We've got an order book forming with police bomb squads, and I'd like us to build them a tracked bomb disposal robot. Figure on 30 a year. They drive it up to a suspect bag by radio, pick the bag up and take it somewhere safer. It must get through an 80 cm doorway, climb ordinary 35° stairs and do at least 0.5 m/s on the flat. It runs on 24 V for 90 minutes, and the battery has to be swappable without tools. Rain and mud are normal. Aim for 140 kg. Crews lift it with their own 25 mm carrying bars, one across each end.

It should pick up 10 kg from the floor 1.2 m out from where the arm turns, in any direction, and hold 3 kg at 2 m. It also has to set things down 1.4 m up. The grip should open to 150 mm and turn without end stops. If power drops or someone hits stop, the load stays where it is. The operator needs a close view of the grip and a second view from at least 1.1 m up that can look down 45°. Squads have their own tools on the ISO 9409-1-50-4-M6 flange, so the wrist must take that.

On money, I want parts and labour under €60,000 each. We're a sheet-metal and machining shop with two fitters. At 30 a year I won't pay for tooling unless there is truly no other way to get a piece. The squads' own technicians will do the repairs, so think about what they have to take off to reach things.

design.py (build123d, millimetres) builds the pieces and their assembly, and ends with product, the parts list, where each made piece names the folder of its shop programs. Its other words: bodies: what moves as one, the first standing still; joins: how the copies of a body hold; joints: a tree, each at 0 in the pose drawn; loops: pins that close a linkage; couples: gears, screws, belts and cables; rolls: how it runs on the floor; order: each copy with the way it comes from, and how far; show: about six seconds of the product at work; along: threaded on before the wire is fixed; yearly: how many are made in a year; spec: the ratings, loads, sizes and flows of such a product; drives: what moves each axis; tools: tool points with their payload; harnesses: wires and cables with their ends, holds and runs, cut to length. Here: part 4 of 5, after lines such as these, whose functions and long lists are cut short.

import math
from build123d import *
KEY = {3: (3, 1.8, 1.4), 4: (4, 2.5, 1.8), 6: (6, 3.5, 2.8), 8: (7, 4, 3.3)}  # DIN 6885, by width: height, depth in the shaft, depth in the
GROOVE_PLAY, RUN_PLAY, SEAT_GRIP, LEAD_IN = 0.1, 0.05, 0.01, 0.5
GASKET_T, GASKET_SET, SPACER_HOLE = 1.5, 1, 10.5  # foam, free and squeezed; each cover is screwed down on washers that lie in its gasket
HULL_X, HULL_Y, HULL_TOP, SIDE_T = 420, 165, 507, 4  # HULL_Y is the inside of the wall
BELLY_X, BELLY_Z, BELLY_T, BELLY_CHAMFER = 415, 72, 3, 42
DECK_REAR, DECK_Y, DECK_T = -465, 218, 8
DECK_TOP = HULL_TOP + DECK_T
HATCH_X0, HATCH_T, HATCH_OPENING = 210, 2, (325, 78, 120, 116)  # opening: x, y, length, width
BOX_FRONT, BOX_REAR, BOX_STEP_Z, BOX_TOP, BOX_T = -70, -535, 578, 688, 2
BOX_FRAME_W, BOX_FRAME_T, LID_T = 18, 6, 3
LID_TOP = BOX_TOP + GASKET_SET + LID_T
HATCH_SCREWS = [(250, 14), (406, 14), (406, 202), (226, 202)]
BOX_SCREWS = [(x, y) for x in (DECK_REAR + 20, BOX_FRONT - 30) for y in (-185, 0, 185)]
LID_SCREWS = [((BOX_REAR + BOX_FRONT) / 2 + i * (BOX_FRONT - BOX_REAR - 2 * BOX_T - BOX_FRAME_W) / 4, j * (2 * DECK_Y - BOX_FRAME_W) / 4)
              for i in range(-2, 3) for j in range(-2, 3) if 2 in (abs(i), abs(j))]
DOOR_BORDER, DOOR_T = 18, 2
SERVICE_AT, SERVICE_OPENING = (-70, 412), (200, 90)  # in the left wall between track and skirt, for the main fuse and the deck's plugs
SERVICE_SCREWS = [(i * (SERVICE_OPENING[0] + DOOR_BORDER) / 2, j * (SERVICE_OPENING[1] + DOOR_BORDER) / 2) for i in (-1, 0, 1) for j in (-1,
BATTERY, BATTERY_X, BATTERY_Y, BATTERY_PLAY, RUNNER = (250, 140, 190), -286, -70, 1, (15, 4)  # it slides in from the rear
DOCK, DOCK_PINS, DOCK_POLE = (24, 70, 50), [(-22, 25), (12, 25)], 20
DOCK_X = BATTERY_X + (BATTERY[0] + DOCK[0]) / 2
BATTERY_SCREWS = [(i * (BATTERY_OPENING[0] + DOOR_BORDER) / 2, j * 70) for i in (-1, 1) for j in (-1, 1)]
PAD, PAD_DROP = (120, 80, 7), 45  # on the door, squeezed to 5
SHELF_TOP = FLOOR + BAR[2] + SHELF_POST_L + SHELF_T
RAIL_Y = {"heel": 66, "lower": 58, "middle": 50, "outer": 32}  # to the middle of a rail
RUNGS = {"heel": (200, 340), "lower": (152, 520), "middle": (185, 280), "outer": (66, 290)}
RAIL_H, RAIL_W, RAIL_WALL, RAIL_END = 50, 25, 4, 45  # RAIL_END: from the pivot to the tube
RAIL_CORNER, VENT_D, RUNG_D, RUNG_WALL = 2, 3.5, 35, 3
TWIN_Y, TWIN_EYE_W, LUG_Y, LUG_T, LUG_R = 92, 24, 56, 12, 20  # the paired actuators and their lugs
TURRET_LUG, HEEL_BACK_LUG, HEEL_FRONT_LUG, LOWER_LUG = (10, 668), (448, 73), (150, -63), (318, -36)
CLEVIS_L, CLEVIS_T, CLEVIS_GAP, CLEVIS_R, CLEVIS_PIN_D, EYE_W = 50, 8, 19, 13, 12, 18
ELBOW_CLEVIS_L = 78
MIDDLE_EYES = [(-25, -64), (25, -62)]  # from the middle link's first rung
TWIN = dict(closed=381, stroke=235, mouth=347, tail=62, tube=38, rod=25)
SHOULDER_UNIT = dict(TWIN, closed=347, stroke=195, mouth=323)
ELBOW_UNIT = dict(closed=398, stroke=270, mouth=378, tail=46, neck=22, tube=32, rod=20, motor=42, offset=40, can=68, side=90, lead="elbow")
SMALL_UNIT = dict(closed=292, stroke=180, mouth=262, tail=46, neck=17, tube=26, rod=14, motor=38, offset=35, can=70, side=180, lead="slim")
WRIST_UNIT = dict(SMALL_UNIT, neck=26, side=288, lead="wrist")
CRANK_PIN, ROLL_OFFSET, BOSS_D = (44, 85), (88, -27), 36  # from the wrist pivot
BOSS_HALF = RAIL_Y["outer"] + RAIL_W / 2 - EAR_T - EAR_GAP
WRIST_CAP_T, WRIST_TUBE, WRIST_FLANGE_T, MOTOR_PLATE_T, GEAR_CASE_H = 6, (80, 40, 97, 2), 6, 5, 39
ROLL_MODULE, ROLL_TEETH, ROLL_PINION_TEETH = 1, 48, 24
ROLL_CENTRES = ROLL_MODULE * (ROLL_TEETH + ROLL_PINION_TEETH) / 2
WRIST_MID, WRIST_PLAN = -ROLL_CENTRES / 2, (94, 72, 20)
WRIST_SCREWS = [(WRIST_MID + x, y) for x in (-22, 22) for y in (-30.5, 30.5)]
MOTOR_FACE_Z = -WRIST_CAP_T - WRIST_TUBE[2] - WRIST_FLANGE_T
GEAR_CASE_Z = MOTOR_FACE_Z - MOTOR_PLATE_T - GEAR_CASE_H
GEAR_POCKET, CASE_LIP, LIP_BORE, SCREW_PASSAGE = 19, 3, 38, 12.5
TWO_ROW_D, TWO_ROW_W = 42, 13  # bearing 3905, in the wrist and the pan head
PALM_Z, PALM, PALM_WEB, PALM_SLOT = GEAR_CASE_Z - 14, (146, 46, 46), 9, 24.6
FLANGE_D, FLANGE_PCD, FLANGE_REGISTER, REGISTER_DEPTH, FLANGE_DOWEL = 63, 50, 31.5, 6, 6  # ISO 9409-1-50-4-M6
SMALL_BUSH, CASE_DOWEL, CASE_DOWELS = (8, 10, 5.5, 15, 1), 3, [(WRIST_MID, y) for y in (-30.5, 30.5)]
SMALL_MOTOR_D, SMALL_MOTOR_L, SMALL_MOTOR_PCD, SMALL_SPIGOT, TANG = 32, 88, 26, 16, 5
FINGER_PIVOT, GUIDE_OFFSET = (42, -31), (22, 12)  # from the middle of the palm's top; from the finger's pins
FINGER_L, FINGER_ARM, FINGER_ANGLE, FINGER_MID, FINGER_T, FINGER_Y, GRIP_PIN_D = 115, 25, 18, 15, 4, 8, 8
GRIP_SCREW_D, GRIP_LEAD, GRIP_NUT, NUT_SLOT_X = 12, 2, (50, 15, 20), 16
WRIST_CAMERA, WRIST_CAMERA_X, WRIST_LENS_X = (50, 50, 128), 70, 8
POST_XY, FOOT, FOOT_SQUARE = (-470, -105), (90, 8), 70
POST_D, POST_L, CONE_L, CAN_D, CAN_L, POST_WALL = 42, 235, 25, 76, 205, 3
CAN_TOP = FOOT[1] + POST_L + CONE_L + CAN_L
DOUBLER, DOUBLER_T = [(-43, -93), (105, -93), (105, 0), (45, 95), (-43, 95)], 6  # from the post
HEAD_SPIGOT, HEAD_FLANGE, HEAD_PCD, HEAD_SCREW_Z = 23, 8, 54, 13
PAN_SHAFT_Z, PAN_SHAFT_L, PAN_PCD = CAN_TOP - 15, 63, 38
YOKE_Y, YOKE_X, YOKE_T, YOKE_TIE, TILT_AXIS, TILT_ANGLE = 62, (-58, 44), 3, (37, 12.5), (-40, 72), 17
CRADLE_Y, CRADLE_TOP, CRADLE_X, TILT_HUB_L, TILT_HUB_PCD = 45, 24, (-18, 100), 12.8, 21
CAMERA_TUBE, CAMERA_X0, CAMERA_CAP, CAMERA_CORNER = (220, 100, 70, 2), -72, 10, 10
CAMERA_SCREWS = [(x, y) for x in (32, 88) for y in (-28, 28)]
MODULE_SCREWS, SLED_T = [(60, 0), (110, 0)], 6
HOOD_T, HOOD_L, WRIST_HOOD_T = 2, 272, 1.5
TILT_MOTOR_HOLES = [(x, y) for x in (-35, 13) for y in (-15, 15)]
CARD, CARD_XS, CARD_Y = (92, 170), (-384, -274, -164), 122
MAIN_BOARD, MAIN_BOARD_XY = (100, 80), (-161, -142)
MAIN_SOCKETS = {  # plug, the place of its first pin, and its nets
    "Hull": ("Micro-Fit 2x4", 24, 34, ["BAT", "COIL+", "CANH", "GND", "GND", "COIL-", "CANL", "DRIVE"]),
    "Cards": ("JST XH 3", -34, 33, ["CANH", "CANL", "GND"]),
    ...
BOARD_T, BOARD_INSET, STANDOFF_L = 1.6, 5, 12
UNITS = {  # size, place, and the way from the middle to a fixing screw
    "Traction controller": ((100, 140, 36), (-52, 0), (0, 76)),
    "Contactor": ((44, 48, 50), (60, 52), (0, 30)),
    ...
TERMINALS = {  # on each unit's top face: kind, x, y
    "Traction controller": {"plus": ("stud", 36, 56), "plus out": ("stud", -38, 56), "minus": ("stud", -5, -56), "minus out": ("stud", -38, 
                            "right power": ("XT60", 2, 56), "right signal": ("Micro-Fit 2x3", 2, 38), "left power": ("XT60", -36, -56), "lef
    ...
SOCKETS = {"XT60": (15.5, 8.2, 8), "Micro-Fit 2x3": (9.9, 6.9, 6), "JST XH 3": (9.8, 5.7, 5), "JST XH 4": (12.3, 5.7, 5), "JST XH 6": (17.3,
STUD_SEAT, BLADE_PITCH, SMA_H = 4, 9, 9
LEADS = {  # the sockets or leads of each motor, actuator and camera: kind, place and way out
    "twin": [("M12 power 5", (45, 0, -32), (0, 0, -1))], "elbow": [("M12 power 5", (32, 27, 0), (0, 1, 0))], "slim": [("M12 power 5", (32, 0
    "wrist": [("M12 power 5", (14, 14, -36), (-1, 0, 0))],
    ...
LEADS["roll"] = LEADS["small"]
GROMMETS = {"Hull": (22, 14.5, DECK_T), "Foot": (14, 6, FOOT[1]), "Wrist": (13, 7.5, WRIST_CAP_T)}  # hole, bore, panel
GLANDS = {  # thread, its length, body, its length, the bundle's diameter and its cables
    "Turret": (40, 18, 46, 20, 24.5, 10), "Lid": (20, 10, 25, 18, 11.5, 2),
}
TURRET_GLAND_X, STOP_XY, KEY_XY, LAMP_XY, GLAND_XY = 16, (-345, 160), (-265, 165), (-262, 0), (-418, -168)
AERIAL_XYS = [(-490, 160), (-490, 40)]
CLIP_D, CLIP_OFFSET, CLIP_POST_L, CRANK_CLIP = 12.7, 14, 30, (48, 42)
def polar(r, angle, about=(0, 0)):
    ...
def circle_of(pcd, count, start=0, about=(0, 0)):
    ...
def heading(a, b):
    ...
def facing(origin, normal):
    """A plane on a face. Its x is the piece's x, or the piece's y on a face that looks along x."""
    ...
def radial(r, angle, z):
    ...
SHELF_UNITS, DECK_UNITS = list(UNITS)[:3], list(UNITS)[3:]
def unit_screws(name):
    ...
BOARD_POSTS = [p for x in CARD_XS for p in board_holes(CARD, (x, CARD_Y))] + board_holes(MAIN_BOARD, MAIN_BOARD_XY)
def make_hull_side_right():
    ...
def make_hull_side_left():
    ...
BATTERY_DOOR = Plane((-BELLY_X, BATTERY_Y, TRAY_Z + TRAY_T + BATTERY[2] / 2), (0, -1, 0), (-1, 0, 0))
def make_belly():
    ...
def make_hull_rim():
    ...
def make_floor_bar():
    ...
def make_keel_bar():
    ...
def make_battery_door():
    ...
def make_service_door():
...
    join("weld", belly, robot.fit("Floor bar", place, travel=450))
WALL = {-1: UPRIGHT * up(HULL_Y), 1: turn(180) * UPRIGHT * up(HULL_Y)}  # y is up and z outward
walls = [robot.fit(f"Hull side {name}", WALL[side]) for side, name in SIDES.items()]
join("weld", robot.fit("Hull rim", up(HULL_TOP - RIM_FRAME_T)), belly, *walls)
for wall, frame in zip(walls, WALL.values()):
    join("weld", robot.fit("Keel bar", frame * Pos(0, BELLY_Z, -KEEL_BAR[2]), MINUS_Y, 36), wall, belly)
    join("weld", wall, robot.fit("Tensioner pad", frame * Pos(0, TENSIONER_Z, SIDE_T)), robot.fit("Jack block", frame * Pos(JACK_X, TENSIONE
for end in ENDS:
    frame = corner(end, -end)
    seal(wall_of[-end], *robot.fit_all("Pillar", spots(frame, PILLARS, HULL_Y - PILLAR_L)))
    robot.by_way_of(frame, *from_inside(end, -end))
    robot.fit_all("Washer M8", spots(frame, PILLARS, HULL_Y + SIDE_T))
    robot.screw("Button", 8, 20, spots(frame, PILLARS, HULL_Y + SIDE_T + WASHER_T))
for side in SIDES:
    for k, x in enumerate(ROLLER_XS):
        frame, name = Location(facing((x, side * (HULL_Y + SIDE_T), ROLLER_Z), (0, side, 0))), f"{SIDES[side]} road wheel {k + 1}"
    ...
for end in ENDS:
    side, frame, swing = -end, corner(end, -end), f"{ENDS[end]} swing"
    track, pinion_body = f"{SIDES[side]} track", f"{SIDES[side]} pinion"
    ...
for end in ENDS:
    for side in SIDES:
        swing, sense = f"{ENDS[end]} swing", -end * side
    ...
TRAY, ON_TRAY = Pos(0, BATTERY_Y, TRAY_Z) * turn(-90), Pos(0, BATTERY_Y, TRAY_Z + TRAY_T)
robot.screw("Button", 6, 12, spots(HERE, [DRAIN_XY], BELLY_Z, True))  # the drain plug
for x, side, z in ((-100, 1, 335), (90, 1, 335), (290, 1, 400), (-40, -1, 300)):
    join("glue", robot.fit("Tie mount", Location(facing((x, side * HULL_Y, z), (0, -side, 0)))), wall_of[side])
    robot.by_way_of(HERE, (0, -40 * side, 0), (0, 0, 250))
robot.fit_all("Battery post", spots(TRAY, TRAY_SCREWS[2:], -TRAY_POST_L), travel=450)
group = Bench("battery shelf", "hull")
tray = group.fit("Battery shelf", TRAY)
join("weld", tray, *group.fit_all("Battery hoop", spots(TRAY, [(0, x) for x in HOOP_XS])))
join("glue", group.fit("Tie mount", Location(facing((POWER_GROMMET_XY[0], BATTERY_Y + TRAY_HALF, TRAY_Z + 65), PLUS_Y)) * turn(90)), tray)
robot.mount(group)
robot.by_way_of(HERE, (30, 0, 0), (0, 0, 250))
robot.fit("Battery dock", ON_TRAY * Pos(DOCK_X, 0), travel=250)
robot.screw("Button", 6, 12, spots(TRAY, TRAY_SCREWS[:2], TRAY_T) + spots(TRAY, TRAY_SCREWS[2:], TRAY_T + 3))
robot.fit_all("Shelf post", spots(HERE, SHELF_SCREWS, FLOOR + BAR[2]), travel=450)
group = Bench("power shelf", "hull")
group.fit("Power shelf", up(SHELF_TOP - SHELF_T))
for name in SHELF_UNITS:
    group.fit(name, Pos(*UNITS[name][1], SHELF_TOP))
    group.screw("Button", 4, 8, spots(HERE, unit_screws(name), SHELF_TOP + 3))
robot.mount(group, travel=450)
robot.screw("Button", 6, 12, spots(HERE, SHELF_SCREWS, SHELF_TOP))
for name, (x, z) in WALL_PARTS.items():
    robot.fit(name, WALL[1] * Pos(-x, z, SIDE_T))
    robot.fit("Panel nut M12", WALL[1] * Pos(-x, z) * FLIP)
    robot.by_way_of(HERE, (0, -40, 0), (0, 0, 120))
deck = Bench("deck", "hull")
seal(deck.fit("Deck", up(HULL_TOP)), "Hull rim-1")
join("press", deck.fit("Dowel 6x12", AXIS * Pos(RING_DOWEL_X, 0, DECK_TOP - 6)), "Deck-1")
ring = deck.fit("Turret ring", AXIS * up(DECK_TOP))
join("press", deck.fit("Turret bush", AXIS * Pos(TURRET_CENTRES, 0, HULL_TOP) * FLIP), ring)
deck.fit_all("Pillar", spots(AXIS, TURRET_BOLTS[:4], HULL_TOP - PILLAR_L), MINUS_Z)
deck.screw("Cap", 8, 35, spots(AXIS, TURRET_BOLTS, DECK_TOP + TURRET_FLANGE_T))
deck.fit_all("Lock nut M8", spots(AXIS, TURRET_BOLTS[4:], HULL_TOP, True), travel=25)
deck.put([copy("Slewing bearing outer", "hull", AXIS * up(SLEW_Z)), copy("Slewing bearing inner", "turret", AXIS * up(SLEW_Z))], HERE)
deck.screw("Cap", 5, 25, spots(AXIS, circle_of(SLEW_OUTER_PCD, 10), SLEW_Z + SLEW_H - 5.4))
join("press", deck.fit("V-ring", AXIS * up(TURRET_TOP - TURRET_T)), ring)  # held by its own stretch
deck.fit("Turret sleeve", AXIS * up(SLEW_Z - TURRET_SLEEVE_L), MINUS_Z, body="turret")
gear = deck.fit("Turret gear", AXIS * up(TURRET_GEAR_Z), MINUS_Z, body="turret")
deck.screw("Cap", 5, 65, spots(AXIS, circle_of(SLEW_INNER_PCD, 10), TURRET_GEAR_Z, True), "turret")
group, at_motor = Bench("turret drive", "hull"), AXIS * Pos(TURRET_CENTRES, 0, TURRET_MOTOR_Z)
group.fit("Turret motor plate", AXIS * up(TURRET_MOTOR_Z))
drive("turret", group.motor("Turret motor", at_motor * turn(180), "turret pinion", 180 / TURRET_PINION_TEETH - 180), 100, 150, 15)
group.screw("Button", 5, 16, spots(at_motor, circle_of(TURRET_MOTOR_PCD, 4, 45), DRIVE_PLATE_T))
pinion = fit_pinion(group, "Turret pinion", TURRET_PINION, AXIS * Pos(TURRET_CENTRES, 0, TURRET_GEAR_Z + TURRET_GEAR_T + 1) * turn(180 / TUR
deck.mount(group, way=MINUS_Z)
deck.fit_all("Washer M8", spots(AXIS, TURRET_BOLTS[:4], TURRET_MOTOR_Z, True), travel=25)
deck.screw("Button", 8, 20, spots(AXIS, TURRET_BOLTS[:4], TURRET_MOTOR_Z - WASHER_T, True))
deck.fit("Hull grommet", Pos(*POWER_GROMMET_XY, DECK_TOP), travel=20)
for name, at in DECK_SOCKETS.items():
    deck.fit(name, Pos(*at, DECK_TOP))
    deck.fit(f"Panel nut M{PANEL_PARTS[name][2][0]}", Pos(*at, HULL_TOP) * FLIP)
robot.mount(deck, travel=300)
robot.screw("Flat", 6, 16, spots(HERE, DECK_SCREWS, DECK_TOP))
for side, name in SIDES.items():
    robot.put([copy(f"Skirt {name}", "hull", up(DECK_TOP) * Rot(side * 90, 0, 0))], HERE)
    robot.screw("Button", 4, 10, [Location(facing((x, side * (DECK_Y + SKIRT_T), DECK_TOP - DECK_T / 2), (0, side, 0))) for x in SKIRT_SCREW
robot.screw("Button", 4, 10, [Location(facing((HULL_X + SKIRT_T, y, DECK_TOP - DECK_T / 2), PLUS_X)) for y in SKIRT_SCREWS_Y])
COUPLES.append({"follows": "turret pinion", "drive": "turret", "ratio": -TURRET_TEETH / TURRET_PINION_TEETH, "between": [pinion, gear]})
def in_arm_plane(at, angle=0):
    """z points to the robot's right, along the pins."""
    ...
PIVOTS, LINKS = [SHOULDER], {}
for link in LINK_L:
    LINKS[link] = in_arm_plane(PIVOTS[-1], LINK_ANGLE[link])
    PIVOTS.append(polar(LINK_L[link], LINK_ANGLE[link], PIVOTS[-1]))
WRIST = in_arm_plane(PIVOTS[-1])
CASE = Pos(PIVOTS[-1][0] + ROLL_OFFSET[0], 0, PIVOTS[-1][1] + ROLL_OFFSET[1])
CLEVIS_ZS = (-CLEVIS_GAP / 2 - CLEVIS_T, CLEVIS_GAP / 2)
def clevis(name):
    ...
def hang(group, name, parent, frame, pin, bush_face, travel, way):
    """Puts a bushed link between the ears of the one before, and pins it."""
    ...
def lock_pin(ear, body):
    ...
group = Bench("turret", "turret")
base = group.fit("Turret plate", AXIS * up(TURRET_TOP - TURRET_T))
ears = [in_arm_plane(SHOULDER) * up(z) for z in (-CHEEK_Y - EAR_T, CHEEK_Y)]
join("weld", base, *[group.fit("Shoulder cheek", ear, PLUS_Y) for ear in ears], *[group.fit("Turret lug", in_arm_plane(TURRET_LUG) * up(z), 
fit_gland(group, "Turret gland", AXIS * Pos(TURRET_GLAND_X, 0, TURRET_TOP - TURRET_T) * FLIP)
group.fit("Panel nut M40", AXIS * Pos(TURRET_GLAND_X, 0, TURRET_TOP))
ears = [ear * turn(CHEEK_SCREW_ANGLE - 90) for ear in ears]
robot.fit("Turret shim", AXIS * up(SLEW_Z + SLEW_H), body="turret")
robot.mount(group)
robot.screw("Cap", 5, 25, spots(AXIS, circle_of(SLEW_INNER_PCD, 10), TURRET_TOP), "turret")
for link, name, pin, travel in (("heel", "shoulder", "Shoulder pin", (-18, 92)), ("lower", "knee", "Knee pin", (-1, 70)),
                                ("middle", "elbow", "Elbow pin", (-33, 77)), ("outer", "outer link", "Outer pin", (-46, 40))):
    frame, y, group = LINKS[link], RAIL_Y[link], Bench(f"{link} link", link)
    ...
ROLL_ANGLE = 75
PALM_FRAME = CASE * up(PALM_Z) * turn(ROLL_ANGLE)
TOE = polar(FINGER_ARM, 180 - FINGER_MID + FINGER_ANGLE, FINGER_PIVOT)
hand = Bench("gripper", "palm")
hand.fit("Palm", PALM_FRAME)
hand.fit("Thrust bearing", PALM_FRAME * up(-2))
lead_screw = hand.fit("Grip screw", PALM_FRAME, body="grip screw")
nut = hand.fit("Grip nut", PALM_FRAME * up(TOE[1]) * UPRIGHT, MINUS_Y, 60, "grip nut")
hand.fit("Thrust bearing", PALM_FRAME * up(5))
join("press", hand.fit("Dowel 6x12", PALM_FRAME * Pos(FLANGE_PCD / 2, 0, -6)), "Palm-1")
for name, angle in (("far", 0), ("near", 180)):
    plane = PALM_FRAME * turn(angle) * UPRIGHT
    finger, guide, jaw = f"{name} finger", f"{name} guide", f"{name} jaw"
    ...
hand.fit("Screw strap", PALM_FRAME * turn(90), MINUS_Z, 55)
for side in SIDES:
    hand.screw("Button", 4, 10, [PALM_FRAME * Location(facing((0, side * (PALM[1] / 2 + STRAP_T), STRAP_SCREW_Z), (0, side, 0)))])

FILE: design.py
# ---------------------------------------------------------------- wrist
roll = Bench("roll joint", "wrist")
case = roll.fit("Gear case", CASE * up(GEAR_CASE_Z))
join("press", case, roll.fit("Roll bush", CASE * Pos(-ROLL_CENTRES, 0, GEAR_CASE_Z + GEAR_CASE_H - GEAR_POCKET)), *roll.fit_all("Dowel 3x10", spots(CASE, CASE_DOWELS, GEAR_CASE_Z + GEAR_CASE_H - 6)))
ring = roll.bearing("3905", PALM_FRAME * up(SPINDLE_SEAT), case, "wrist", "palm")
roll.fit("Bore circlip 42", PALM_FRAME * up(SPINDLE_SEAT + TWO_ROW_W), travel=30)
join("press", roll.fit("Roll spindle", PALM_FRAME, MINUS_Z, body="palm"), ring)
roll.fit("Roll spacer", PALM_FRAME * up(SPINDLE_SEAT + TWO_ROW_W), body="palm")
roll.fit("Key 8x12", PALM_FRAME * Pos(12.5 - KEY[8][1], 0, SPINDLE_GEAR + ROLL_GEAR_T / 2) * ON_FLAT, PLUS_X, 30, "palm")
gear = roll.fit("Roll gear", PALM_FRAME * up(SPINDLE_GEAR), body="palm")

roll.fit("Circlip 25", PALM_FRAME * up(SPINDLE_GEAR + ROLL_GEAR_T) * turn(180), travel=20, body="palm")
motors, face = Bench("wrist motors", "wrist"), CASE * up(MOTOR_FACE_Z) * FLIP
motors.fit("Wrist motor plate", face)
drive("jaws", motors.motor("Grip motor", face, "grip screw", -ROLL_ANGLE), 4.5, 6, 360, **{"with": "wrist roll"})
drive("wrist roll", motors.motor("Roll motor", face * Pos(-ROLL_CENTRES, 0), "roll pinion", -180 / ROLL_PINION_TEETH), 15, 22, 45)
motors.screw("Flat", 3, 10, spots(face, [p for at in WRIST_MOTORS for p in circle_of(SMALL_MOTOR_PCD, 4, 45, at)], MOTOR_PLATE_T))
at_pinion = CASE * Pos(-ROLL_CENTRES, 0, PALM_Z + SPINDLE_GEAR + 0.5) * turn(180 / ROLL_PINION_TEETH)
pinion = fit_pinion(motors, "Roll pinion", ROLL_PINION, at_pinion, "roll pinion", 4, MINUS_Z)
wrist = Bench("wrist", "wrist")
sleeve = wrist.fit("Wrist boss", WRIST * up(-BOSS_HALF))
cranks = [wrist.fit("Wrist crank", WRIST * up(z), (0, 0, z)) for z in CLEVIS_ZS]
cap = wrist.fit("Wrist cap", CASE * up(-WRIST_CAP_T), MINUS_Z)
tube = wrist.fit("Wrist tube", CASE * Pos(WRIST_MID, 0, MOTOR_FACE_Z + WRIST_FLANGE_T), MINUS_Z)
join("weld", sleeve, *cranks)
join("weld", cap, tube, *cranks)
join("weld", tube, wrist.fit("Wrist flange", CASE * up(MOTOR_FACE_Z), MINUS_Z))
join("press", sleeve, *[wrist.fit("Pivot bush", WRIST * side * up(BOSS_HALF)) for side in (HERE, FLIP)])
CLIP = WRIST * Location(CRANK_CLIP, 220) * FLIP * up(CLEVIS_GAP / 2 + CLEVIS_T + CLIP_POST_L)
wrist.fit("Clip post", CLIP * up(-CLIP_POST_L))
wrist.fit("Cable clip", CLIP)
wrist.screw("Button", 5, 12, [CLIP * up(3)])
wrist.fit_all("Wrist grommet", spots(CASE, WRIST_SOCKETS), travel=20)
wrist.mount(motors, way=MINUS_Z)
wrist.mount(roll, way=MINUS_Z)
wrist.screw("Cap", 4, 20, spots(CASE, WRIST_SCREWS, MOTOR_FACE_Z + WRIST_FLANGE_T))
wrist.fit("Wrist camera", CASE * Pos(WRIST_CAMERA_X, 0, -WRIST_CAP_T))
wrist.by_way_of(HERE, (0, 0, -15), (100, 0, 0))
wrist.screw("Button", 4, 12, spots(CASE, WRIST_CAMERA_SCREWS))
at_hood = CASE * Location(Plane((WRIST_CAMERA_X + WRIST_CAMERA[0] / 2, 0, -WRIST_CAP_T), MINUS_Y, PLUS_X))
wrist.fit("Wrist hood", at_hood)
wrist.screw("Button", 4, 8, spots(at_hood, [(0, y) for y in WRIST_HOOD_SCREWS], WRIST_HOOD_T))
hang(wrist, "wrist pitch", "outer", WRIST, "Wrist pin", BOSS_HALF, (-105, 20), PLUS_X)
for ear in ears:
    lock_pin(ear, "outer")
robot.mount(hand, way=MINUS_Z)
robot.screw("Cap", 6, 55, spots(PALM_FRAME, circle_of(FLANGE_PCD, 4, 45), -PALM[2], True), "palm")


def screw_angle(finger_angle):
    """How far the grip screw turns from the drawn pose to bring the fingers to this angle."""
    return round((TOE[1] - polar(FINGER_ARM, 180 - FINGER_MID + finger_angle, FINGER_PIVOT)[1]) * 360 / GRIP_LEAD)


JAWS_SHUT, JAWS_OPEN = screw_angle(-8.6), screw_angle(36.2)  # 0 and 170 mm between the pads
joint("wrist roll", "wrist", "palm", PALM_FRAME)
joint("roll pinion", "wrist", "roll pinion", at_pinion)
joint("jaws", "palm", "grip screw", PALM_FRAME, PLUS_Z, (JAWS_SHUT, JAWS_OPEN))
joint("grip nut", "palm", "grip nut", PALM_FRAME, MINUS_Z, (JAWS_SHUT * GRIP_LEAD / 360, JAWS_OPEN * GRIP_LEAD / 360), "slide")
COUPLES.append({"follows": "roll pinion", "drive": "wrist roll", "ratio": -ROLL_TEETH / ROLL_PINION_TEETH, "between": [pinion, gear]})
COUPLES.append({"follows": "grip nut", "drive": "jaws", "ratio": GRIP_LEAD / 360, "between": [nut, lead_screw]})

# ---------------------------------------------------------------- linear actuators
ACTUATORS = {}


def actuator(name, piece, unit, parent, child, foot, head, side=HERE, way=MINUS_Y):
    a, b = [(p.position.X, p.position.Z) for p in (foot, head)]
    length, frame = math.dist(a, b), in_arm_plane(a, heading(a, b)) * side
    case, rod = f"{name} actuator", f"{name} rod"
    parts = robot.put([copy(piece, case, frame), copy(f"{piece} rod", rod, frame * Pos(length, 0))], frame, way, 120)
    joint(case, parent, case, frame)
    joint(rod, case, rod, frame, PLUS_X, (round(unit["closed"] - length, 2), round(unit["closed"] + unit["stroke"] - length, 2)), "slide")
    LOOPS.append({"between": [rod, child], "at": point(frame, length), "axis": PLUS_Y})
    ACTUATORS[name] = parts[0], frame
    return parts


# Rated: the actuators' force times their shortest lever in the range. Peak: on a longer lever the cards hold the torque to this,
# by current and position. Speed: the mean over the range, off load.
middle_eyes = [LINKS["middle"] * Pos(RUNGS["middle"][0] + x, y) for x, y in MIDDLE_EYES]
for name, piece, unit, parent, child, foot, head, way, pins, ratings in (
        ("elbow", "Elbow actuator", ELBOW_UNIT, "lower", "middle", clevis("elbow") * Pos(ELBOW_CLEVIS_L, 0), middle_eyes[0], MINUS_Y, ("Clevis pin", "Clevis pin"), (300, 600, 4.5)),
        ("outer link", "Small actuator", SMALL_UNIT, "middle", "outer", middle_eyes[1], clevis("outer") * Pos(CLEVIS_L, 0), MINUS_Y, ("Clevis pin", "Long clevis pin"), (150, 400, 4.4)),
        ("wrist pitch", "Wrist actuator", WRIST_UNIT, "outer", "wrist", clevis("wrist") * Pos(CLEVIS_L, 0), WRIST * Pos(*CRANK_PIN), PLUS_Y, ("Long clevis pin", "Clevis pin"), (140, 220, 6.6))):
    drive(name, actuator(name, piece, unit, parent, child, foot, head, way=way), *ratings)
    fit_pin(robot, pins[0], foot * FLIP, parent)
    fit_pin(robot, pins[1], head, child)

for name, pieces, unit, parent, child, foot, head, ratings in (
        ("shoulder", ("Right shoulder actuator", "Left shoulder actuator"), SHOULDER_UNIT, "turret", "heel", in_arm_plane(TURRET_LUG), LINKS["heel"] * Pos(*HEEL_BACK_LUG), (690, 1400, 5)),
        ("knee", ("Twin actuator", "Twin actuator"), TWIN, "heel", "lower", LINKS["heel"] * Pos(*HEEL_FRONT_LUG), LINKS["lower"] * Pos(*LOWER_LUG), (1150, 1400, 2.7))):
    for at, body in ((foot, parent), (head, child)):
        robot.fit("Cross shaft", at, travel=250, body=body)
        for side in (HERE, FLIP):
            if body == "lower":
                robot.fit("Thrust washer", at * side * up(RAIL_Y[body] + RAIL_W / 2 + CLEVIS_T), body=body)
            else:
                robot.fit("Eye spacer", at * side * up(LUG_Y + LUG_T), body=body)
    pair = [actuator(f"{which} {name}", piece, unit, parent, child, foot, head, side * up(TWIN_Y), PLUS_Z) for which, piece, side in zip(SIDES.values(), pieces, (HERE, FLIP))]
    for at, body in ((foot, parent), (head, child)):
        for side in (HERE, FLIP):
            robot.fit("Thrust washer", at * side * up(TWIN_Y + TWIN_EYE_W / 2 + 0.2), travel=20, body=body)
        fit_clips(robot, "Cross shaft", at, body)
    drive(name, pair[0], *ratings)  # the ratings are those of both actuators, of which one is named

# ---------------------------------------------------------------- rear box with the electronics
BOARD_Z = DECK_TOP + STANDOFF_L
robot.fit_all("Board post", spots(HERE, BOARD_POSTS, DECK_TOP))
robot.fit_all("Servo card", [Pos(x, CARD_Y, BOARD_Z) for x in CARD_XS])
robot.fit("Main board", Pos(*MAIN_BOARD_XY, BOARD_Z))
robot.screw("Button", 3, 6, spots(HERE, BOARD_POSTS, BOARD_Z + BOARD_T))
for name in DECK_UNITS:
    robot.fit(name, Pos(*UNITS[name][1], DECK_TOP))
    robot.screw("Button", 4, 10, spots(HERE, unit_screws(name), DECK_TOP + 3))
group = Bench("box", "hull")
box_walls = [group.fit("Box frame", up(BOX_TOP - BOX_FRAME_T)), group.fit("Box front", HERE, PLUS_X), group.fit("Box rear", HERE, MINUS_X)]
join("weld", *box_walls)
for z in (-DECK_Y - BOX_T, DECK_Y):
    join("weld", group.fit("Box side", UPRIGHT * up(z), (0, 0, z)), *box_walls)
join("glue", group.fit("Tie mount", Location(facing((BOX_FRONT - BOX_T, -60, 640), MINUS_X))), box_walls[1])
group.by_way_of(HERE, (-60, 0, 0), (0, 0, 80))
UNDER_SHOULDER = (0, 0, 45), (-15, 0, 0), (0, 0, 350)  # past the shoulder's motors
robot.mount(group)
robot.by_way_of(HERE, *UNDER_SHOULDER)
robot.screw("Button", 5, 10, spots(HERE, BOX_SCREWS, DECK_TOP + BOX_T))
seal("Deck-1", *box_walls[1:])
seal("Skirt left-1", "Box side-1", "Deck-1")
seal("Skirt right-1", "Box side-2", "Deck-1")

# ---------------------------------------------------------------- camera, pan and tilt head, post and lid
POST = Pos(*POST_XY, LID_TOP)
PAN = POST * up(PAN_SHAFT_Z + PAN_SHAFT_L)
TILT_PIVOT = PAN * Pos(TILT_AXIS[0], 0, TILT_AXIS[1])
TILT = TILT_PIVOT * Rot(0, TILT_ANGLE, 0)
ACROSS = turn(-90)
at_tube, at_sled = TILT * Pos(CAMERA_X0, 0, CRADLE_TOP + CAMERA_TUBE[2] / 2), TILT * up(CRADLE_TOP + CAMERA_TUBE[3])
group = Bench("camera on its sled", "camera")
group.fit("Camera sled", at_sled)
group.fit("Camera module", at_sled * up(SLED_T))
group.screw("Flat", 3, 10, spots(at_sled, MODULE_SCREWS, 0, True))
camera = Bench("camera", "camera")
camera.fit("Camera tube", at_tube)
camera.fit("Camera socket", TILT * Pos(*CAMERA_SOCKET, CRADLE_TOP) * FLIP, travel=20)
camera.fit("Panel nut M12", at_sled * Pos(*CAMERA_SOCKET))
camera.by_way_of(TILT, (0, 0, 12), (50, 0, 0))
camera.mount(group, TILT, MINUS_X, 240)
camera.fit("Cradle", TILT * ACROSS, MINUS_Z)
camera.screw("Button", 4, 10, spots(TILT, CAMERA_SCREWS, CRADLE_TOP - YOKE_T, True))
at_bezel = at_tube * Location(Plane.YZ.offset(CAMERA_TUBE[0]))
join("glue", camera.fit("Camera bezel", at_bezel), camera.fit("Window", at_bezel * up(CAMERA_CAP - 3.5)))
seal("Camera tube-1", "Camera bezel-1", camera.fit("Camera back", at_tube * turn(180) * Location(Plane.YZ)))
camera.fit("Camera hood", at_tube * ACROSS)
hubs = {side: TILT * Location(Plane((0, side * CRADLE_Y, 0), (side, 0, 0), (0, side, 0))) for side in SIDES}  # their set screws point down
for side, at_hub in hubs.items():
    camera.fit_all("Tapping screw", [at_tube * Location(facing((x, side * (CAMERA_TUBE[1] / 2 + HOOD_T), CAP_SCREW_Z), (0, side, 0))) for x in CAP_SCREW_XS], travel=15)
    camera.fit("Tilt hub", at_hub)
    camera.screw("Flat", 3, 16, spots(at_hub, TILT_HUB_SCREWS, TILT_HUB_L))
head, at_head = Bench("pan head", "hull"), POST * up(CAN_TOP - HEAD_SPIGOT)
housing = head.fit("Pan head", at_head)
ring = head.bearing("3905", at_head * up(HEAD_SEAT), housing, "hull", "yoke", MINUS_Z)
head.fit("Bore circlip 42", at_head * up(HEAD_SEAT) * FLIP, travel=30)
join("press", head.fit("Pan shaft", POST * up(PAN_SHAFT_Z), body="yoke"), ring)
head.fit("Circlip 25", at_head * up(HEAD_SEAT) * FLIP, travel=30, body="yoke")
group, at_pan_motor = Bench("pan drive", "hull"), at_head * up(-MOTOR_PLATE_T)
group.fit("Pan motor plate", at_pan_motor)
drive("camera pan", group.motor("Pan motor", at_pan_motor, "yoke"), 2, 4, 30, brake=False)
group.screw("Flat", 3, 10, spots(at_head, circle_of(SMALL_MOTOR_PCD, 4, 45)))
head.mount(group, way=MINUS_Z)
head.screw("Button", 4, 12, spots(at_pan_motor, circle_of(HEAD_PCD, 3), 0, True))
head.fit("Yoke", PAN * ACROSS, body="yoke")
head.screw("Button", 4, 10, spots(PAN, circle_of(PAN_PCD, 4, 45), YOKE_T), "yoke")
join("press", head.fit("Tilt bush", TILT_PIVOT * Location(facing((0, YOKE_Y - YOKE_T, 0), MINUS_Y)), travel=20, body="yoke"), "Yoke-1")
head.mount(camera)
at_tilt_motor = TILT_PIVOT * Location(Plane((0, -YOKE_Y, 0), PLUS_Z, PLUS_Y))
drive("camera tilt", head.put([copy("Tilt motor", "yoke", at_tilt_motor), copy("Tilt motor shaft", "camera", at_tilt_motor * turn(180 + TILT_ANGLE))], HERE, MINUS_Y), 3.5, 5, 20)
head.screw("Cap", 4, 40, spots(at_tilt_motor, TILT_MOTOR_HOLES, -33, True), "yoke")
for x, y in TILT_MOTOR_HOLES:
    head.fit("Nut M4", at_tilt_motor * Pos(x, y, YOKE_T), body="yoke")
    head.by_way_of(at_tilt_motor, (0, 0, 5), (0, math.copysign(80, y), 0))
head.fit("Tilt pin", TILT * Location(facing((0, YOKE_Y + 1.6, 0), PLUS_Y)), body="camera")
for side, seat in ((-1, 3), (1, 4 - RUN_PLAY / 2)):
    head.screw("Set", 4, 10, [hubs[side] * Location(facing((0, seat + 10, TILT_HUB_L / 2), PLUS_Y))], "camera")
post = Bench("post", "hull")
stack = [post.fit(name, POST * up(z)) for name, z in (("Post foot", 0), ("Post tube", FOOT[1]), ("Post cone", FOOT[1] + POST_L), ("Pan can", CAN_TOP - CAN_L))]
for lower, upper in zip(stack, stack[1:]):
    join("weld", lower, upper)
post.fit("Foot grommet", POST * FLIP, travel=20)
joint("camera pan", "hull", "yoke", PAN, PLUS_Z, (-178, 178))
joint("camera tilt", "yoke", "camera", TILT_PIVOT, PLUS_Y, (-90 - TILT_ANGLE, 45 - TILT_ANGLE))

lid = Bench("lid", "hull")
join("glue", lid.fit("Box lid", up(LID_TOP - LID_T)), lid.fit("Lid doubler", POST * up(-LID_T - DOUBLER_T), MINUS_Z))
lid.mount(post)
seal("Box lid-1", stack[0])
lid.screw("Cap", 6, 25, spots(POST, FOOT_BOLTS, FOOT[1]))
lid.fit_all("Lock nut M6", spots(POST, FOOT_BOLTS, -LID_T - DOUBLER_T, True), travel=20)
lid.put([copy(name, "hull", Pos(*STOP_XY, LID_TOP)) for name in ("Stop button", "Stop button head")], HERE)
for name, places in (("Key switch", [KEY_XY]), ("Work lamp", [LAMP_XY]), ("Aerial", AERIAL_XYS)):
    lid.fit_all(name, spots(HERE, places, LID_TOP))
fit_gland(lid, "Lid gland", Pos(*GLAND_XY, LID_TOP))
for name, places in (("Panel nut M22", [STOP_XY, KEY_XY]), ("Panel nut M20", [GLAND_XY]), ("Panel nut M12", [LAMP_XY]), ("Aerial nut", AERIAL_XYS)):
    lid.fit_all(name, spots(HERE, places, LID_TOP - LID_T, True), travel=60)
seal("Box lid-1", "Work lamp-1", "Aerial-1", "Aerial-2")
lid.mount(head)  # the pan cable is plugged to its motor first, and fed down the post
for angle in HEAD_SCREW_ANGLES:
    lid.screw("Button", 4, 10, [at_head * Location(radial(CAN_D / 2, angle, HEAD_SCREW_Z))])
robot.fit("Lid gasket", up(BOX_TOP))
robot.fit_all("Washer M5", spots(HERE, LID_SCREWS, BOX_TOP))
robot.mount(lid)
robot.by_way_of(HERE, *UNDER_SHOULDER)
for place in spots(HERE, LID_SCREWS, LID_TOP):
    robot.screw("Button", 5, 10, [place])
HATCH_TOP, BOTH_HATCHES = DECK_TOP + GASKET_SET + HATCH_T, [(x, s * y) for x, y in HATCH_SCREWS for s in SIDES]
for name, places in (("Hatch gasket", [up(DECK_TOP), up(DECK_TOP + GASKET_T) * FLIP]), ("Washer M5", spots(HERE, BOTH_HATCHES, DECK_TOP)), ("Hatch", [up(HATCH_TOP - HATCH_T), up(HATCH_TOP) * FLIP])):
    robot.put([copy(name, "hull", place) for place in places], HERE)
    robot.by_way_of(HERE, (0, 0, 20), (220, 0, 0))
robot.screw("Button", 5, 10, spots(HERE, BOTH_HATCHES, HATCH_TOP))
SIDE_DOOR, REAR_DOOR = WALL[1] * Pos(-SERVICE_AT[0], SERVICE_AT[1], SIDE_T), Location(BATTERY_DOOR)
for name, places in (("Service gasket", [SIDE_DOOR]), ("Washer M5", spots(SIDE_DOOR, SERVICE_SCREWS)), ("Service door", [SIDE_DOOR * up(GASKET_SET)])):
    robot.fit_all(name, places, travel=200)
robot.screw("Button", 4, 8, spots(SIDE_DOOR, SERVICE_SCREWS, GASKET_SET + DOOR_T))
join("crimp", belly, *robot.fit_all("Rivet nut", spots(REAR_DOOR, BATTERY_SCREWS)))
robot.fit("Battery", ON_TRAY * Pos(BATTERY_X, 0), MINUS_X, 400)
robot.fit("Door gasket", REAR_DOOR)
group = Bench("battery door", "hull")
join("glue", group.fit("Battery door", REAR_DOOR * up(GASKET_SET)), group.fit("Battery pad", REAR_DOOR * Pos(0, -PAD_DROP, GASKET_SET) * FLIP))
robot.mount(group, REAR_DOOR)
robot.fit_all("Thumb screw", spots(REAR_DOOR, BATTERY_SCREWS, GASKET_SET + BELLY_T))

# ================================================================ wiring
# Rails
#   battery  25.6 V 38 Ah LiFePO4 with its own protection, by its dock to the 50 A main fuse, 16 mm2; all is dead once it is drawn out
#   drive    behind the contactor: traction controller 42 A; fuse block, 15 A to each servo card. The main board charges this rail through
#            10 ohms and closes the contactor at 90%; a diode across the contacts returns braking current to the battery when they open
#   charge   29 V 8 A from the socket in the left wall, by the main fuse's 10 A tap
#   logic    from the main fuse's 3 A tap through the key switch to the main board, which makes 12 V 2 A (radio, video, cameras, lamp) and 3.3 V
#   sensors  3.3 V, made on each servo card; all are absolute, so no axis loses its place when the drives are cut
# Drivers and inputs; on each card J1 to J3 have a 10 A fuse for 1 mm2, J4 and J5 a 3 A fuse for 0.25 mm2
#   traction motors, their brakes and encoders: traction controller, by the four "traction" harnesses
#   card 3: shoulder pair J1 and J2, roll J4 and grip J5, by "Arm"; front swing J3, by "Hull"
#   card 2: knee pair J1 and J2, by "Arm"; rear swing J3, turret J4 and its brake J5, by "Hull"
#   card 1: elbow J1, outer link J2 and wrist pitch J3, by "Arm"; camera pan J4, by "Pan"; camera tilt J5, by "Post"
#   cameras: video transmitter, by "Arm" and "Post", with the main board's RS-485 pair for zoom and focus; work lamp: main board J3, by "Lid"
#   key switch and stop button ("Lid") and the watchdog on the main board lie in series with the contactor's coil ("Control");
#   the key turns everything off, the button only the drives. Each card limits its sum to 12.6 A. The bus ends at card 1, whose J8 stays free.
# "Arm", "Hull" and "Control" unplug under the deck. Each screen is earthed at the shell of that plug.
HARNESSES = []
MOTOR_CORES = [("MA{}", 1, "red"), ("MB{}", 4, "black"), ("+3V3", 2, "brown"), ("GND", 5, "blue"), ("SA{}", 3, "white"), ("SB{}", 6, "yellow")]
MOTOR_CABLES = {2: "2x0.25 cable", 5: "2x1+3x0.34 screened robot cable", 6: "6x0.25 screened robot cable"}  # the screen lies round the sensor's cores
HYBRID_D = 6.6
CAMERA_CABLE = "4x0.25 screened robot cable", [("+12V", "red", 0.35), ("GND", "black", 0.35), ("VIDEO", "yellow", 0.02), ("VIDEO_RETURN", "white", 0.02)]
ZOOM_CABLE = "6x0.14 screened twisted robot cable", CAMERA_CABLE[1] + [("ZOOM+", "green", 0.02), ("ZOOM-", "blue", 0.02)]
BUS_CABLE = "3x0.14 screened twisted cable", [("CANH", "yellow", 0.05), ("CANL", "green", 0.05), ("GND", "black", 0.05)]
RADIO_CABLE = "4x0.14 screened cable", [("+12V", "red", 0.25), ("GND", "black", 0.25), ("TX", "yellow", 0.01), ("RX", "white", 0.01)]
BRAKE_CABLE = "6x0.25 screened cable", [("BRAKE+", "red", 0.5), ("BRAKE-", "black", 0.5), ("+5V", "brown", 0.05), ("GND", "blue", 0.05), ("A", "white", 0.01), ("B", "yellow", 0.01)]
NUMBERED = "numbered sleeve and its own length"


def harness(name, after, ends, runs, holds=None, wires=(), cables=()):
    HARNESSES.append({"name": name, "after": after, "ends": ends, "holds": holds or {}, "runs": runs, "wires": list(wires), "cables": list(cables)})


def port(unit, name, out=PLUS_Z):
    (kind, x, y), (size, at, _) = TERMINALS[unit][name], UNITS[unit]
    by, rise, row = ("ring M6", STUD_SEAT, PLUS_Z) if kind == "stud" else ("spade 6.3", 1, PLUS_Y) if "blade" in kind else (kind, SOCKETS.get(kind, [SMA_H])[-1], PLUS_X)
    return {"on": f"{unit}-1", "by": by, "at": point(Pos(*at), x, y, (SHELF_TOP if unit in SHELF_UNITS else DECK_TOP) + size[2] + rise), "out": out, "row": row}


def pole(side):
    return {"on": "Battery dock-1", "by": "ring M6", "at": point(ON_TRAY, DOCK_X, side * DOCK_POLE, DOCK[2] + STUD_SEAT), "out": PLUS_X, "row": PLUS_Z}


def lead(piece, number, kind, angled=None, which=0):
    (plug, at, way), frame = LEADS[kind][which], PLACES[piece][number - 1]
    return {"on": f"{piece}-{number}", "by": plug, "at": point(frame, *at), "out": toward(frame, way), **({"exit": toward(frame, angled)} if angled else {})}


def behind_panel(piece, by, number=1):
    frame = PLACES[piece][number - 1]
    return {"on": f"{piece}-{number}", "by": by, "at": point(frame, 0, 0, PANEL_PARTS[piece][1]), "out": toward(frame, MINUS_Z), "row": PLUS_Y, **({"pitch": TAB_PITCH} if piece in SWITCH_TABS else {})}


def tail(socket):
    """The box's side of a deck socket, which is wired on the bench."""
    return {"on": f"{socket}-1", "by": "mould", "at": point(PLACES[socket][0], 0, 0, PANEL_PARTS[socket][0][-1][1]), "out": PLUS_Z}


def card(number, socket, **words):
    return {"board": f"Servo card-{number}", "ref": f"J{socket}", **words}


def main_board(socket, **words):
    return {"board": "Main board-1", "ref": f"J{list(MAIN_SOCKETS).index(socket) + 1}", **words}


def cable(sort, start, end, pins=range(1, 7), first=1):
    kind, cores = sort
    return {"kind": kind, **({"d": HYBRID_D} if "+" in kind else {}), "from": start, "to": end,
            "cores": [[net, str(pin), str(k), colour, amps] for k, (pin, (net, colour, amps)) in enumerate(zip(pins, cores), first)]}


def motor_leads(motors):
    """Ends and cables from {name: (lead, card, socket, cores, amps)}."""
    ends, cables = {}, []
    for name, (end, number, socket, count, amps) in motors.items():
        ends.update({name: end, f"{name} plug": card(number, socket, keyed=NUMBERED)})
        cores = [(net.format(socket), colour + " 0.34 mm2" * (count == 5 and k > 1), amps if k < 2 else 0.02) for k, (net, _, colour) in enumerate(MOTOR_CORES[:count])]
        cables.append(cable((MOTOR_CABLES[count], cores), f"{name} plug", name, [pin for _, pin, _ in MOTOR_CORES]))
    return ends, cables

def parted(name, after, ends, cables, plug, box_runs, runs, holds):
    """Two harnesses that meet in a deck socket; the cores take its contacts in turn."""
    inside, outside, used = [], [], 0
    for whole in cables:
        cores = list(enumerate(whole["cores"], used + 1))
        inside.append({**whole, "to": "deck", "cores": [[net, start, str(k), *rest] for k, (net, start, _, *rest) in cores]})
        outside.append({**whole, "from": "deck", "cores": [[net, str(k), *rest] for k, (net, _, *rest) in cores]})
        used += len(cores)
    harness(f"{name} tail", IN_BOX, {"deck": tail(f"{name} socket"), **{c["from"]: ends[c["from"]] for c in cables}}, box_runs, cables=inside)
    harness(name, after, {"deck": plug, **{c["to"]: ends[c["to"]] for c in cables}}, runs, holds, cables=outside)


def tie(on, frame, *at, along=PLUS_X):
    return {"tie": on, "at": point(frame, *at), "along": toward(frame, along)}


def on_mount(number, bundle):
    return tie(f"Tie mount-{number}", PLACES["Tie mount"][number - 1], 0, 0, TIE_MOUNT_H + bundle / 2)


def in_grommet(size, **words):
    frame = PLACES[f"{size} grommet"][0]
    return {"by": f"{size} grommet-1", "at": point(frame, 0, 0, -GROMMETS[size][2] / 2), "along": toward(frame, PLUS_Z), **words}


def in_gland(size, **words):
    frame = PLACES[f"{size} gland"][0]
    return {"by": f"{size} gland-1", "at": point(frame, 0, 0, 6 - GLANDS[size][1]), "along": toward(frame, PLUS_Z), **words}


def covered(cover, *via):
    return {"via": list(via), "cover": cover}


IN_HULL, IN_BOX, UNDER_LID = "@power shelf", "Video transmitter-1", "Lid gasket-1"
for name, net, colour, start, end, way in (
        ("Battery plus", "BAT+", "red", pole(-1), port("Main fuse", "in", MINUS_Y), [320, (-50, -105, 320), (35, -135, 250)]),
        ("Battery minus", "GND", "black", pole(1), port("Traction controller", "minus", MINUS_Y), [250, (-75, -65, 310), (-57, -120, 240)]),
        ("Fuse link", "FUSED", "red", port("Main fuse", "out", PLUS_X), port("Contactor", "in", PLUS_X), [145, (125, 9, 196)]),
        ("Drive rail", "DRIVE", "red", port("Contactor", "out", PLUS_Y), port("Traction controller", "plus", PLUS_Y), [155, (22, 128, 205)])):
    harness(name, IN_HULL, {"a": start, "b": end}, [["a", *way, "b"]], wires=[[net, "a.1", "b.1", f"16 mm2 flex {colour}", 50]])

for number, side, power, signal in ((1, "right", [260, (15, 80, 265)], [260, (15, 55, 260)]), (2, "left", [230, (-95, -105, 240), (-75, -80, 272)], [335, (-105, -78, 235), (-62, -45, 275)])):
    harness(f"{side.title()} traction power", IN_HULL, {"a": port("Traction controller", f"{side} power"), "b": lead("Traction motor", number, "traction")},
            [covered("braid", "a", *power, "b")], wires=[["M+", "a.1", "b.1", "AWG12 silicone red", 21], ["M-", "a.2", "b.2", "AWG12 silicone black", 21]])
    harness(f"{side.title()} traction signal", IN_HULL, {"a": port("Traction controller", f"{side} signal"), "b": lead("Traction motor", number, "traction", which=1)},
            [["a", *signal, "b"]], cables=[cable(BRAKE_CABLE, "a", "b")])

harness("Power", IN_HULL,
        {"plus": port("Traction controller", "plus out", MINUS_X), "minus": port("Traction controller", "minus out", MINUS_X),
         "block plus": port("Fuse block", "plus", PLUS_Y), "block minus": port("Fuse block", "minus", PLUS_Y)},
        [["plus", 240, (-155, 50, 255), (-215, 28, 290), "shelf"], ["minus", 235, (-155, 28, 255), (-215, 16, 288), "shelf"], ["shelf", 180, "deck"], ["deck", 77, (-266, 6, 546), "block plus"], ["deck", 77, (-274, 6, 546), "block minus"]],
        {"deck": in_grommet("Hull", after="@deck"), "shelf": on_mount(5, 14.6)},
        [["DRIVE", "plus.1", "block plus.1", "16 mm2 flex red", 30], ["GND", "minus.1", "block minus.1", "16 mm2 flex black", 30]])

harness("Charge", "Breather-1", {"socket": {**behind_panel("Charge socket", "solder"), "row": PLUS_X}, "plus": port("Main fuse", "charge"), "minus": port("Traction controller", "charge")},
        [["socket", 325, (72, 95, 340), (70, 0, 250), "plus"], ["socket", 285, (30, 95, 340), "minus"]],
        wires=[["CHARGE", "socket.1", "plus.1", "1.5 mm2 red", 8], ["GND", "socket.2", "minus.1", "1.5 mm2 black", 8]])

CONTROL_WIRES = [("BAT", 1, "feed.1", "AWG20 red", 2.5), ("COIL+", 2, "coil.1", "AWG20 orange", 0.2), ("COIL-", 6, "coil.2", "AWG20 brown", 0.2)]
harness("Control tail", IN_BOX, {"board": main_board("Hull"), "block": port("Fuse block", "logic"), "deck": tail("Control socket")},
        [covered("braid", "board", 150, (-135, -85, 580), "deck"), ["board", 170, (-185, -95, 600), "block"]],
        wires=[["GND", "board.5", "block.1", "AWG20 black", 1.3], ["DRIVE", "board.8", "block.2", "AWG20 violet", 1.2]]
        + [[net, f"board.{pin}", f"deck.{k}", *wire] for k, (net, pin, _, *wire) in enumerate(CONTROL_WIRES, 1)], cables=[cable(BUS_CABLE, "board", "deck", (3, 7, 4), 4)])
harness("Control", IN_HULL,
        {"deck": {**behind_panel("Control socket", "M17 7"), "after": IN_BOX}, "feed": port("Main fuse", "logic"), "coil": port("Contactor", "coil"), "bus": port("Traction controller", "bus")},
        [covered("braid", "deck", 220, (-115, -120, 355), "wall"), ["wall", 280, (25, -100, 280), (35, 10, 258), "coil"], ["wall", 220, (40, -100, 265), "feed"], ["wall", 190, (5, -105, 280), "bus"]],
        {"wall": on_mount(4, 6.6)}, [[net, f"deck.{k}", *wire] for k, (net, _, *wire) in enumerate(CONTROL_WIRES, 1)], [cable(BUS_CABLE, "deck", "bus", (4, 5, 6))])

ends, cables = motor_leads({"front swing": (lead("Swing drive", 1, "swing", MINUS_Z), 3, 3, 5, 7.9), "rear swing": (lead("Swing drive", 2, "swing", MINUS_X), 2, 3, 5, 7.9),
                            "turret": (lead("Turret motor", 1, "turret"), 2, 4, 5, 2.5), "brake": (lead("Turret motor", 1, "turret", which=1), 2, 5, 2, 0.3)})
parted("Hull", IN_HULL, ends, cables, {**behind_panel("Hull socket", "M23 19"), "after": IN_BOX},
       [["deck", 185, "front swing plug"], ["deck", 190, "rear swing plug"], ["deck", 215, "turret plug"], ["deck", 205, "brake plug"]],
       [["deck", 355, (-200, 65, 368), (-205, 112, 420), (-270, 95, 460), "rear swing"], covered("braid", "deck", 235, (-185, 80, 345), "rear wall", 200, "middle wall"),
        ["middle wall", 180, (185, 140, 298), "turret"], ["middle wall", 175, (185, 125, 322), "brake"], ["middle wall", 220, "front wall", 265, (368, 90, 430), "front swing"]],
       {"rear wall": on_mount(1, 14), "middle wall": on_mount(2, 14), "front wall": on_mount(3, HYBRID_D)})

# The arm's cables twist in a loop under the turret, weave in front of the shoulder and knee pins, and are tied along the left rails.
# Their braid ends on each side of the gland.
ends, cables = motor_leads({
    "right shoulder": (lead("Right shoulder actuator", 1, "twin", (1, -2, 0)), 3, 1, 5, 6.3), "left shoulder": (lead("Left shoulder actuator", 1, "twin", (1, 2, 0)), 3, 2, 5, 6.3),
    "right knee": (lead("Twin actuator", 1, "twin", PLUS_X), 2, 1, 5, 6.3), "left knee": (lead("Twin actuator", 2, "twin", PLUS_X), 2, 2, 5, 6.3),
    "elbow": (lead("Elbow actuator", 1, "elbow", PLUS_X), 1, 1, 5, 6.3), "outer link": (lead("Small actuator", 1, "slim", (-1, 1, 0)), 1, 2, 5, 3.8),
    "pitch": (lead("Wrist actuator", 1, "wrist"), 1, 3, 5, 3.8), "roll": (lead("Roll motor", 1, "small"), 3, 4, 6, 1.3), "grip": (lead("Grip motor", 1, "small"), 3, 5, 6, 1.9)})
for name in ("roll", "grip"):
    ends[name].update(keyed=NUMBERED, amps=2)
HEEL, LOWER, MIDDLE, OUTER = LINKS.values()


def over_rungs(link, x, bundle):
    return tie(f"{link.title()} rail-1", LINKS[link], x, (RUNG_D + bundle) / 2 + 1, (RAIL_W + bundle) / 2 - RAIL_Y[link])


def on_rail(link, x, bundle):
    return tie(f"{link.title()} rail-1", LINKS[link], x, 0, -RAIL_Y[link] - (RAIL_W + bundle) / 2)


parted("Arm", IN_BOX, {**ends, "camera": lead("Wrist camera", 1, "bullet"), "video": port("Video transmitter", "wrist")}, cables + [cable(CAMERA_CABLE, "video", "camera")],
       {**behind_panel("Arm socket", "M40 52"), "fitted_in_place": True, "amps": 10, "mm2": 1},
       [["deck", 225, "right shoulder plug"], ["deck", 170, "left shoulder plug"], ["deck", 275, "right knee plug"], ["deck", 295, "left knee plug"], ["deck", 300, "elbow plug"],
        ["deck", 310, "outer link plug"], ["deck", 350, "pitch plug"], ["deck", 210, "roll plug"], ["deck", 300, "grip plug"], ["deck", 355, (-260, -30, 630), "video"]],
       [covered("braid", "deck", 585, (-105, 4, 315), (0, 0, 285), (110, 0, 350), "turret"),
        ["turret", 255, (100, -34, 700), "right shoulder"], ["turret", 255, (100, 34, 700), "left shoulder"],
        covered("braid", "turret", 335, point(HEEL, 90, 3, -8), "heel 1", 70.5, "heel 2", 385, point(LOWER, 0, -21, -30), "lower 1", 298, point(LOWER, 340, 36, -68), "lower 2",
                285, point(MIDDLE, 0, 0, -90), "middle 1", 140.5, "middle 2", 295, point(OUTER, 0, 0, -80), "outer 1", 90.5, "outer 2", 275, point(WRIST, -30, -20, -66), "clip"),
        ["heel 1", 255, point(HEEL, 280, -15, 5), "right knee"], ["heel 1", 255, point(HEEL, 280, -15, -38), "left knee"],
        ["lower 1", 325, point(LOWER, 260, 27, -28), point(LOWER, 290, -5, -12), "elbow"], ["middle 1", 163, point(MIDDLE, 172, -30, -72), "outer link"],
        ["middle 2", 340, point(OUTER, -30, 30, -65), "pitch"],
        ["clip", 165, point(WRIST, 100, 55, -25), point(WRIST, 78, 38, 0), "roll"], ["clip", 130, point(WRIST, 90, 62, -28), "grip"],
        covered("conduit 8", "clip", 185, point(WRIST, 120, 72, -30), "camera")],
       {"turret": in_gland("Turret"), "heel 1": over_rungs("heel", 235, 22.3), "heel 2": over_rungs("heel", 305, 19.1), "lower 1": over_rungs("lower", 200, 19.1),
        "lower 2": on_rail("lower", 490, 17.3), "middle 1": on_rail("middle", 120, 17.3), "middle 2": on_rail("middle", 260, 15.3), "outer 1": on_rail("outer", 160, 13),
        "outer 2": on_rail("outer", 250, 13), "clip": {"by": "Cable clip-1", "at": point(CLIP, 0, CLIP_OFFSET, CLIP_D / 2 + 1.5), "along": toward(CLIP, MINUS_X)}})

for number, feed, bus, source in ((3, 190, 410, main_board("Cards")), (2, 170, 100, card(3, 8)), (1, 205, 100, card(2, 8))):
    harness(f"Card {number} supply", IN_BOX, {"a": port("Fuse block", f"card {number}"), "b": card(number, 6)}, [covered("twisted", "a", feed, "b")],
            wires=[["GND", "a.1", "b.1", "2.5 mm2 black", 12.6], ["+24V", "a.2", "b.2", "2.5 mm2 red", 12.6]])
    harness(f"Card {number} bus", IN_BOX, {"a": source, "b": card(number, 7)}, [["a", bus, "b"]], cables=[cable(BUS_CABLE, "a", "b")])
harness("Radio", IN_BOX, {"a": main_board("Radio"), "b": port("Data radio", "data")}, [["a", 125, "b"]], cables=[cable(RADIO_CABLE, "a", "b")])
harness("Video supply", IN_BOX, {"a": main_board("Video"), "b": port("Video transmitter", "supply")}, [covered("twisted", "a", 255, "b")],
        wires=[[net, f"a.{pin}", f"b.{pin}", f"AWG22 {colour}", 1 if pin < 3 else 0.02] for pin, (net, colour) in enumerate(zip(MAIN_SOCKETS["Video"][3], ("red", "black", "green", "blue")), 1)])

# What ends on the lid has slack to lift it 150 mm and unplug.
for number, unit, length in ((1, "Data radio", 540), (2, "Video transmitter", 330)):
    harness(f"{unit} aerial", UNDER_LID, {"a": port(unit, "aerial"), "b": behind_panel("Aerial", "SMA", number)}, [["a", length, "b"]], cables=[{"kind": "coax RG316", "d": 2.5, "from": "a", "to": "b"}])
harness("Lid", UNDER_LID, {"board": main_board("Lid"), "stop": behind_panel("Stop button", "spade 4.8"), "key": behind_panel("Key switch", "spade 4.8"), "lamp": behind_panel("Work lamp", "lead")},
        [covered("braid", "board", 190, "wall"), ["wall", 430, (-250, 110, 610), "stop"], ["wall", 375, (-200, 110, 612), "key"], ["wall", 310, (-190, 40, 640), "lamp"]], {"wall": on_mount(6, 5.6)},
        [[net, f"board.{pin}", to, f"AWG22 {colour}", 2.5 if to in ("key.1", "key.2") else 1.2 if "stop" in to else 0.45] for pin, (net, to, colour) in enumerate(zip(
            MAIN_SOCKETS["Lid"][3], ("stop.1", "stop.2", "key.1", "key.2", "key.3", "lamp.1", "lamp.2"), ("yellow", "orange", "red", "yellow", "white", "brown", "blue")), 1)])
harness("Camera", "@camera on its sled", {"a": lead("Camera module", 1, "module"), "b": behind_panel("Camera socket", "solder")}, [covered("twisted", "a", 75, "b")],
        wires=[[net, f"a.{pin}", f"b.{pin}", f"AWG26 {colour}", amps] for pin, (net, colour, amps) in enumerate(ZOOM_CABLE[1], 1)])
ends, cables = motor_leads({"pan": (lead("Pan motor", 1, "small"), 1, 4, 6, 0.3)})
ends["pan plug"].update(fitted_in_place=True, after=UNDER_LID)
harness("Pan", "@pan drive", ends, [["pan plug", 470, (-420, 40, 625), "foot", 305, "pan"]], {"foot": in_grommet("Foot", after="@pan head")}, cables=cables)
ends, cables = motor_leads({"tilt": (lead("Tilt motor", 1, "tilt"), 1, 5, 6, 0.3)})
ends["tilt plug"]["fitted_in_place"] = True
harness("Post", UNDER_LID, {**ends, "video": {**port("Video transmitter", "post"), "fitted_in_place": True},
                            "camera": {"on": "Camera socket-1", "by": "M12 8", "at": point(TILT, *CAMERA_SOCKET, CRADLE_TOP - 12), "out": toward(TILT, MINUS_Z), "exit": toward(TILT, PLUS_Y)}},
        [["tilt plug", 540, (-390, 0, 650), "lid"], ["video", 300, (-330, -150, 630), "lid"], covered("braid", "lid", 155, "post"), covered("conduit 12", "post", 420, point(POST, 42, -75, 260), point(POST, 8, -110, 360), "tilt"),
         covered("conduit 12", "post", 490, point(POST, 62, 25, 250), point(POST, 60, 80, 400), "yoke"), ["yoke", 255, point(PAN, 50, 105, 95), "camera"]],
        {"lid": in_gland("Lid", after="@lid"), "post": {**tie("Post tube-1", POST, *polar(POST_D / 2 + 8.5, -50), 135, along=PLUS_Z), "after": "@lid"},
         "yoke": {**tie("Yoke-1", PAN, YOKE_TIE[0], YOKE_Y + 8.5, YOKE_TIE[1], along=PLUS_Z), "after": "@pan head"}},
        cables=cables + [cable(ZOOM_CABLE, "video", "camera")])


def copies(name, piece):
    return [place * piece for place in PLACES[name]]


def screws(kind, m, length):
    return copies(f"{kind} screw M{m}x{length}", make_screw(kind, m, length))


if __name__ == "__main__":
    assembly = Compound(children=[
        *copies("Hull side right", make_hull_side_right()),  # Hull side right
        *copies("Hull side left", make_hull_side_left()),  # Hull side left
        *copies("Keel bar", make_keel_bar()),  # Keel bar
        *copies("Battery door", make_battery_door()),  # Battery door
        *copies("Door gasket", make_door_gasket()),  # Door gasket
        *copies("Service door", make_service_door()),  # Service door
        *copies("Service gasket", make_service_gasket()),  # Service gasket
        *copies("Belly", make_belly()),  # Belly
        *copies("Hull rim", make_hull_rim()),  # Hull rim
        *copies("Floor bar", make_floor_bar()),  # Floor bar
        *copies("Power shelf", make_power_shelf()),  # Power shelf
        *copies("Battery shelf", make_battery_shelf()),  # Battery shelf
        *copies("Battery hoop", make_battery_hoop()),  # Battery hoop
        *copies("Battery pad", make_battery_pad()),  # Battery pad
        *copies("Deck", make_deck()),  # Deck
        *copies("Skirt right", make_skirt_right()),  # Skirt right
        *copies("Skirt left", make_skirt_left()),  # Skirt left
        *copies("Hatch", make_hatch()),  # Hatch
        *copies("Hatch gasket", make_hatch_gasket()),  # Hatch gasket
        *copies("Box side", make_box_side()),  # Box side
        *copies("Box front", make_box_front()),  # Box front
        *copies("Box rear", make_box_rear()),  # Box rear
        *copies("Box frame", make_box_frame()),  # Box frame
        *copies("Lid gasket", make_lid_gasket()),  # Lid gasket
        *copies("Box lid", make_box_lid()),  # Box lid
        *copies("Lid doubler", make_lid_doubler()),  # Lid doubler
        *copies("Axle housing", make_axle_housing()),  # Axle housing
        *copies("Bearing sleeve", make_bearing_sleeve()),  # Bearing sleeve
        *copies("Inner sleeve", make_inner_sleeve()),  # Inner sleeve
        *copies("Axle collar", make_axle_collar()),  # Axle collar
        *copies("Axle", make_axle()),  # Axle
        *copies("Sprocket disc", make_sprocket_disc()),  # Sprocket disc
        *copies("Sprocket rim", make_sprocket_rim()),  # Sprocket rim
        *copies("Sprocket dish", make_sprocket_dish()),  # Sprocket dish
        *copies("Main track", make_main_track()),  # Main track
        *copies("Swing track", make_swing_track()),  # Swing track
        *copies("Axle gear", make_axle_gear()),  # Axle gear
        *copies("Traction pinion", make_traction_pinion()),  # Traction pinion
        *copies("Drive plate", make_drive_plate()),  # Drive plate
        *copies("Pillar", make_pillar()),  # Pillar
        *copies("Swing shaft", make_swing_shaft()),  # Swing shaft
        *copies("Swing hub", make_swing_hub()),  # Swing hub
        *copies("Shaft cap", make_shaft_cap()),  # Shaft cap
        *copies("Swing arm", make_swing_arm()),  # Swing arm
        *copies("Swing guard", make_swing_guard()),  # Swing guard
        *copies("Swing skid", make_swing_skid()),  # Swing skid
        *copies("Idler", make_idler()),  # Idler
        *copies("Road wheel", make_road_wheel()),  # Road wheel
        *copies("Idler stub", make_idler_stub()),  # Idler stub
        *copies("Road wheel stub", make_road_wheel_stub()),  # Road wheel stub
        *copies("Return stub", make_return_stub()),  # Return stub
        *copies("Tensioner pad", make_tensioner_pad()),  # Tensioner pad
        *copies("Tensioner slide", make_tensioner_slide()),  # Tensioner slide
        *copies("Jack block", make_jack_block()),  # Jack block
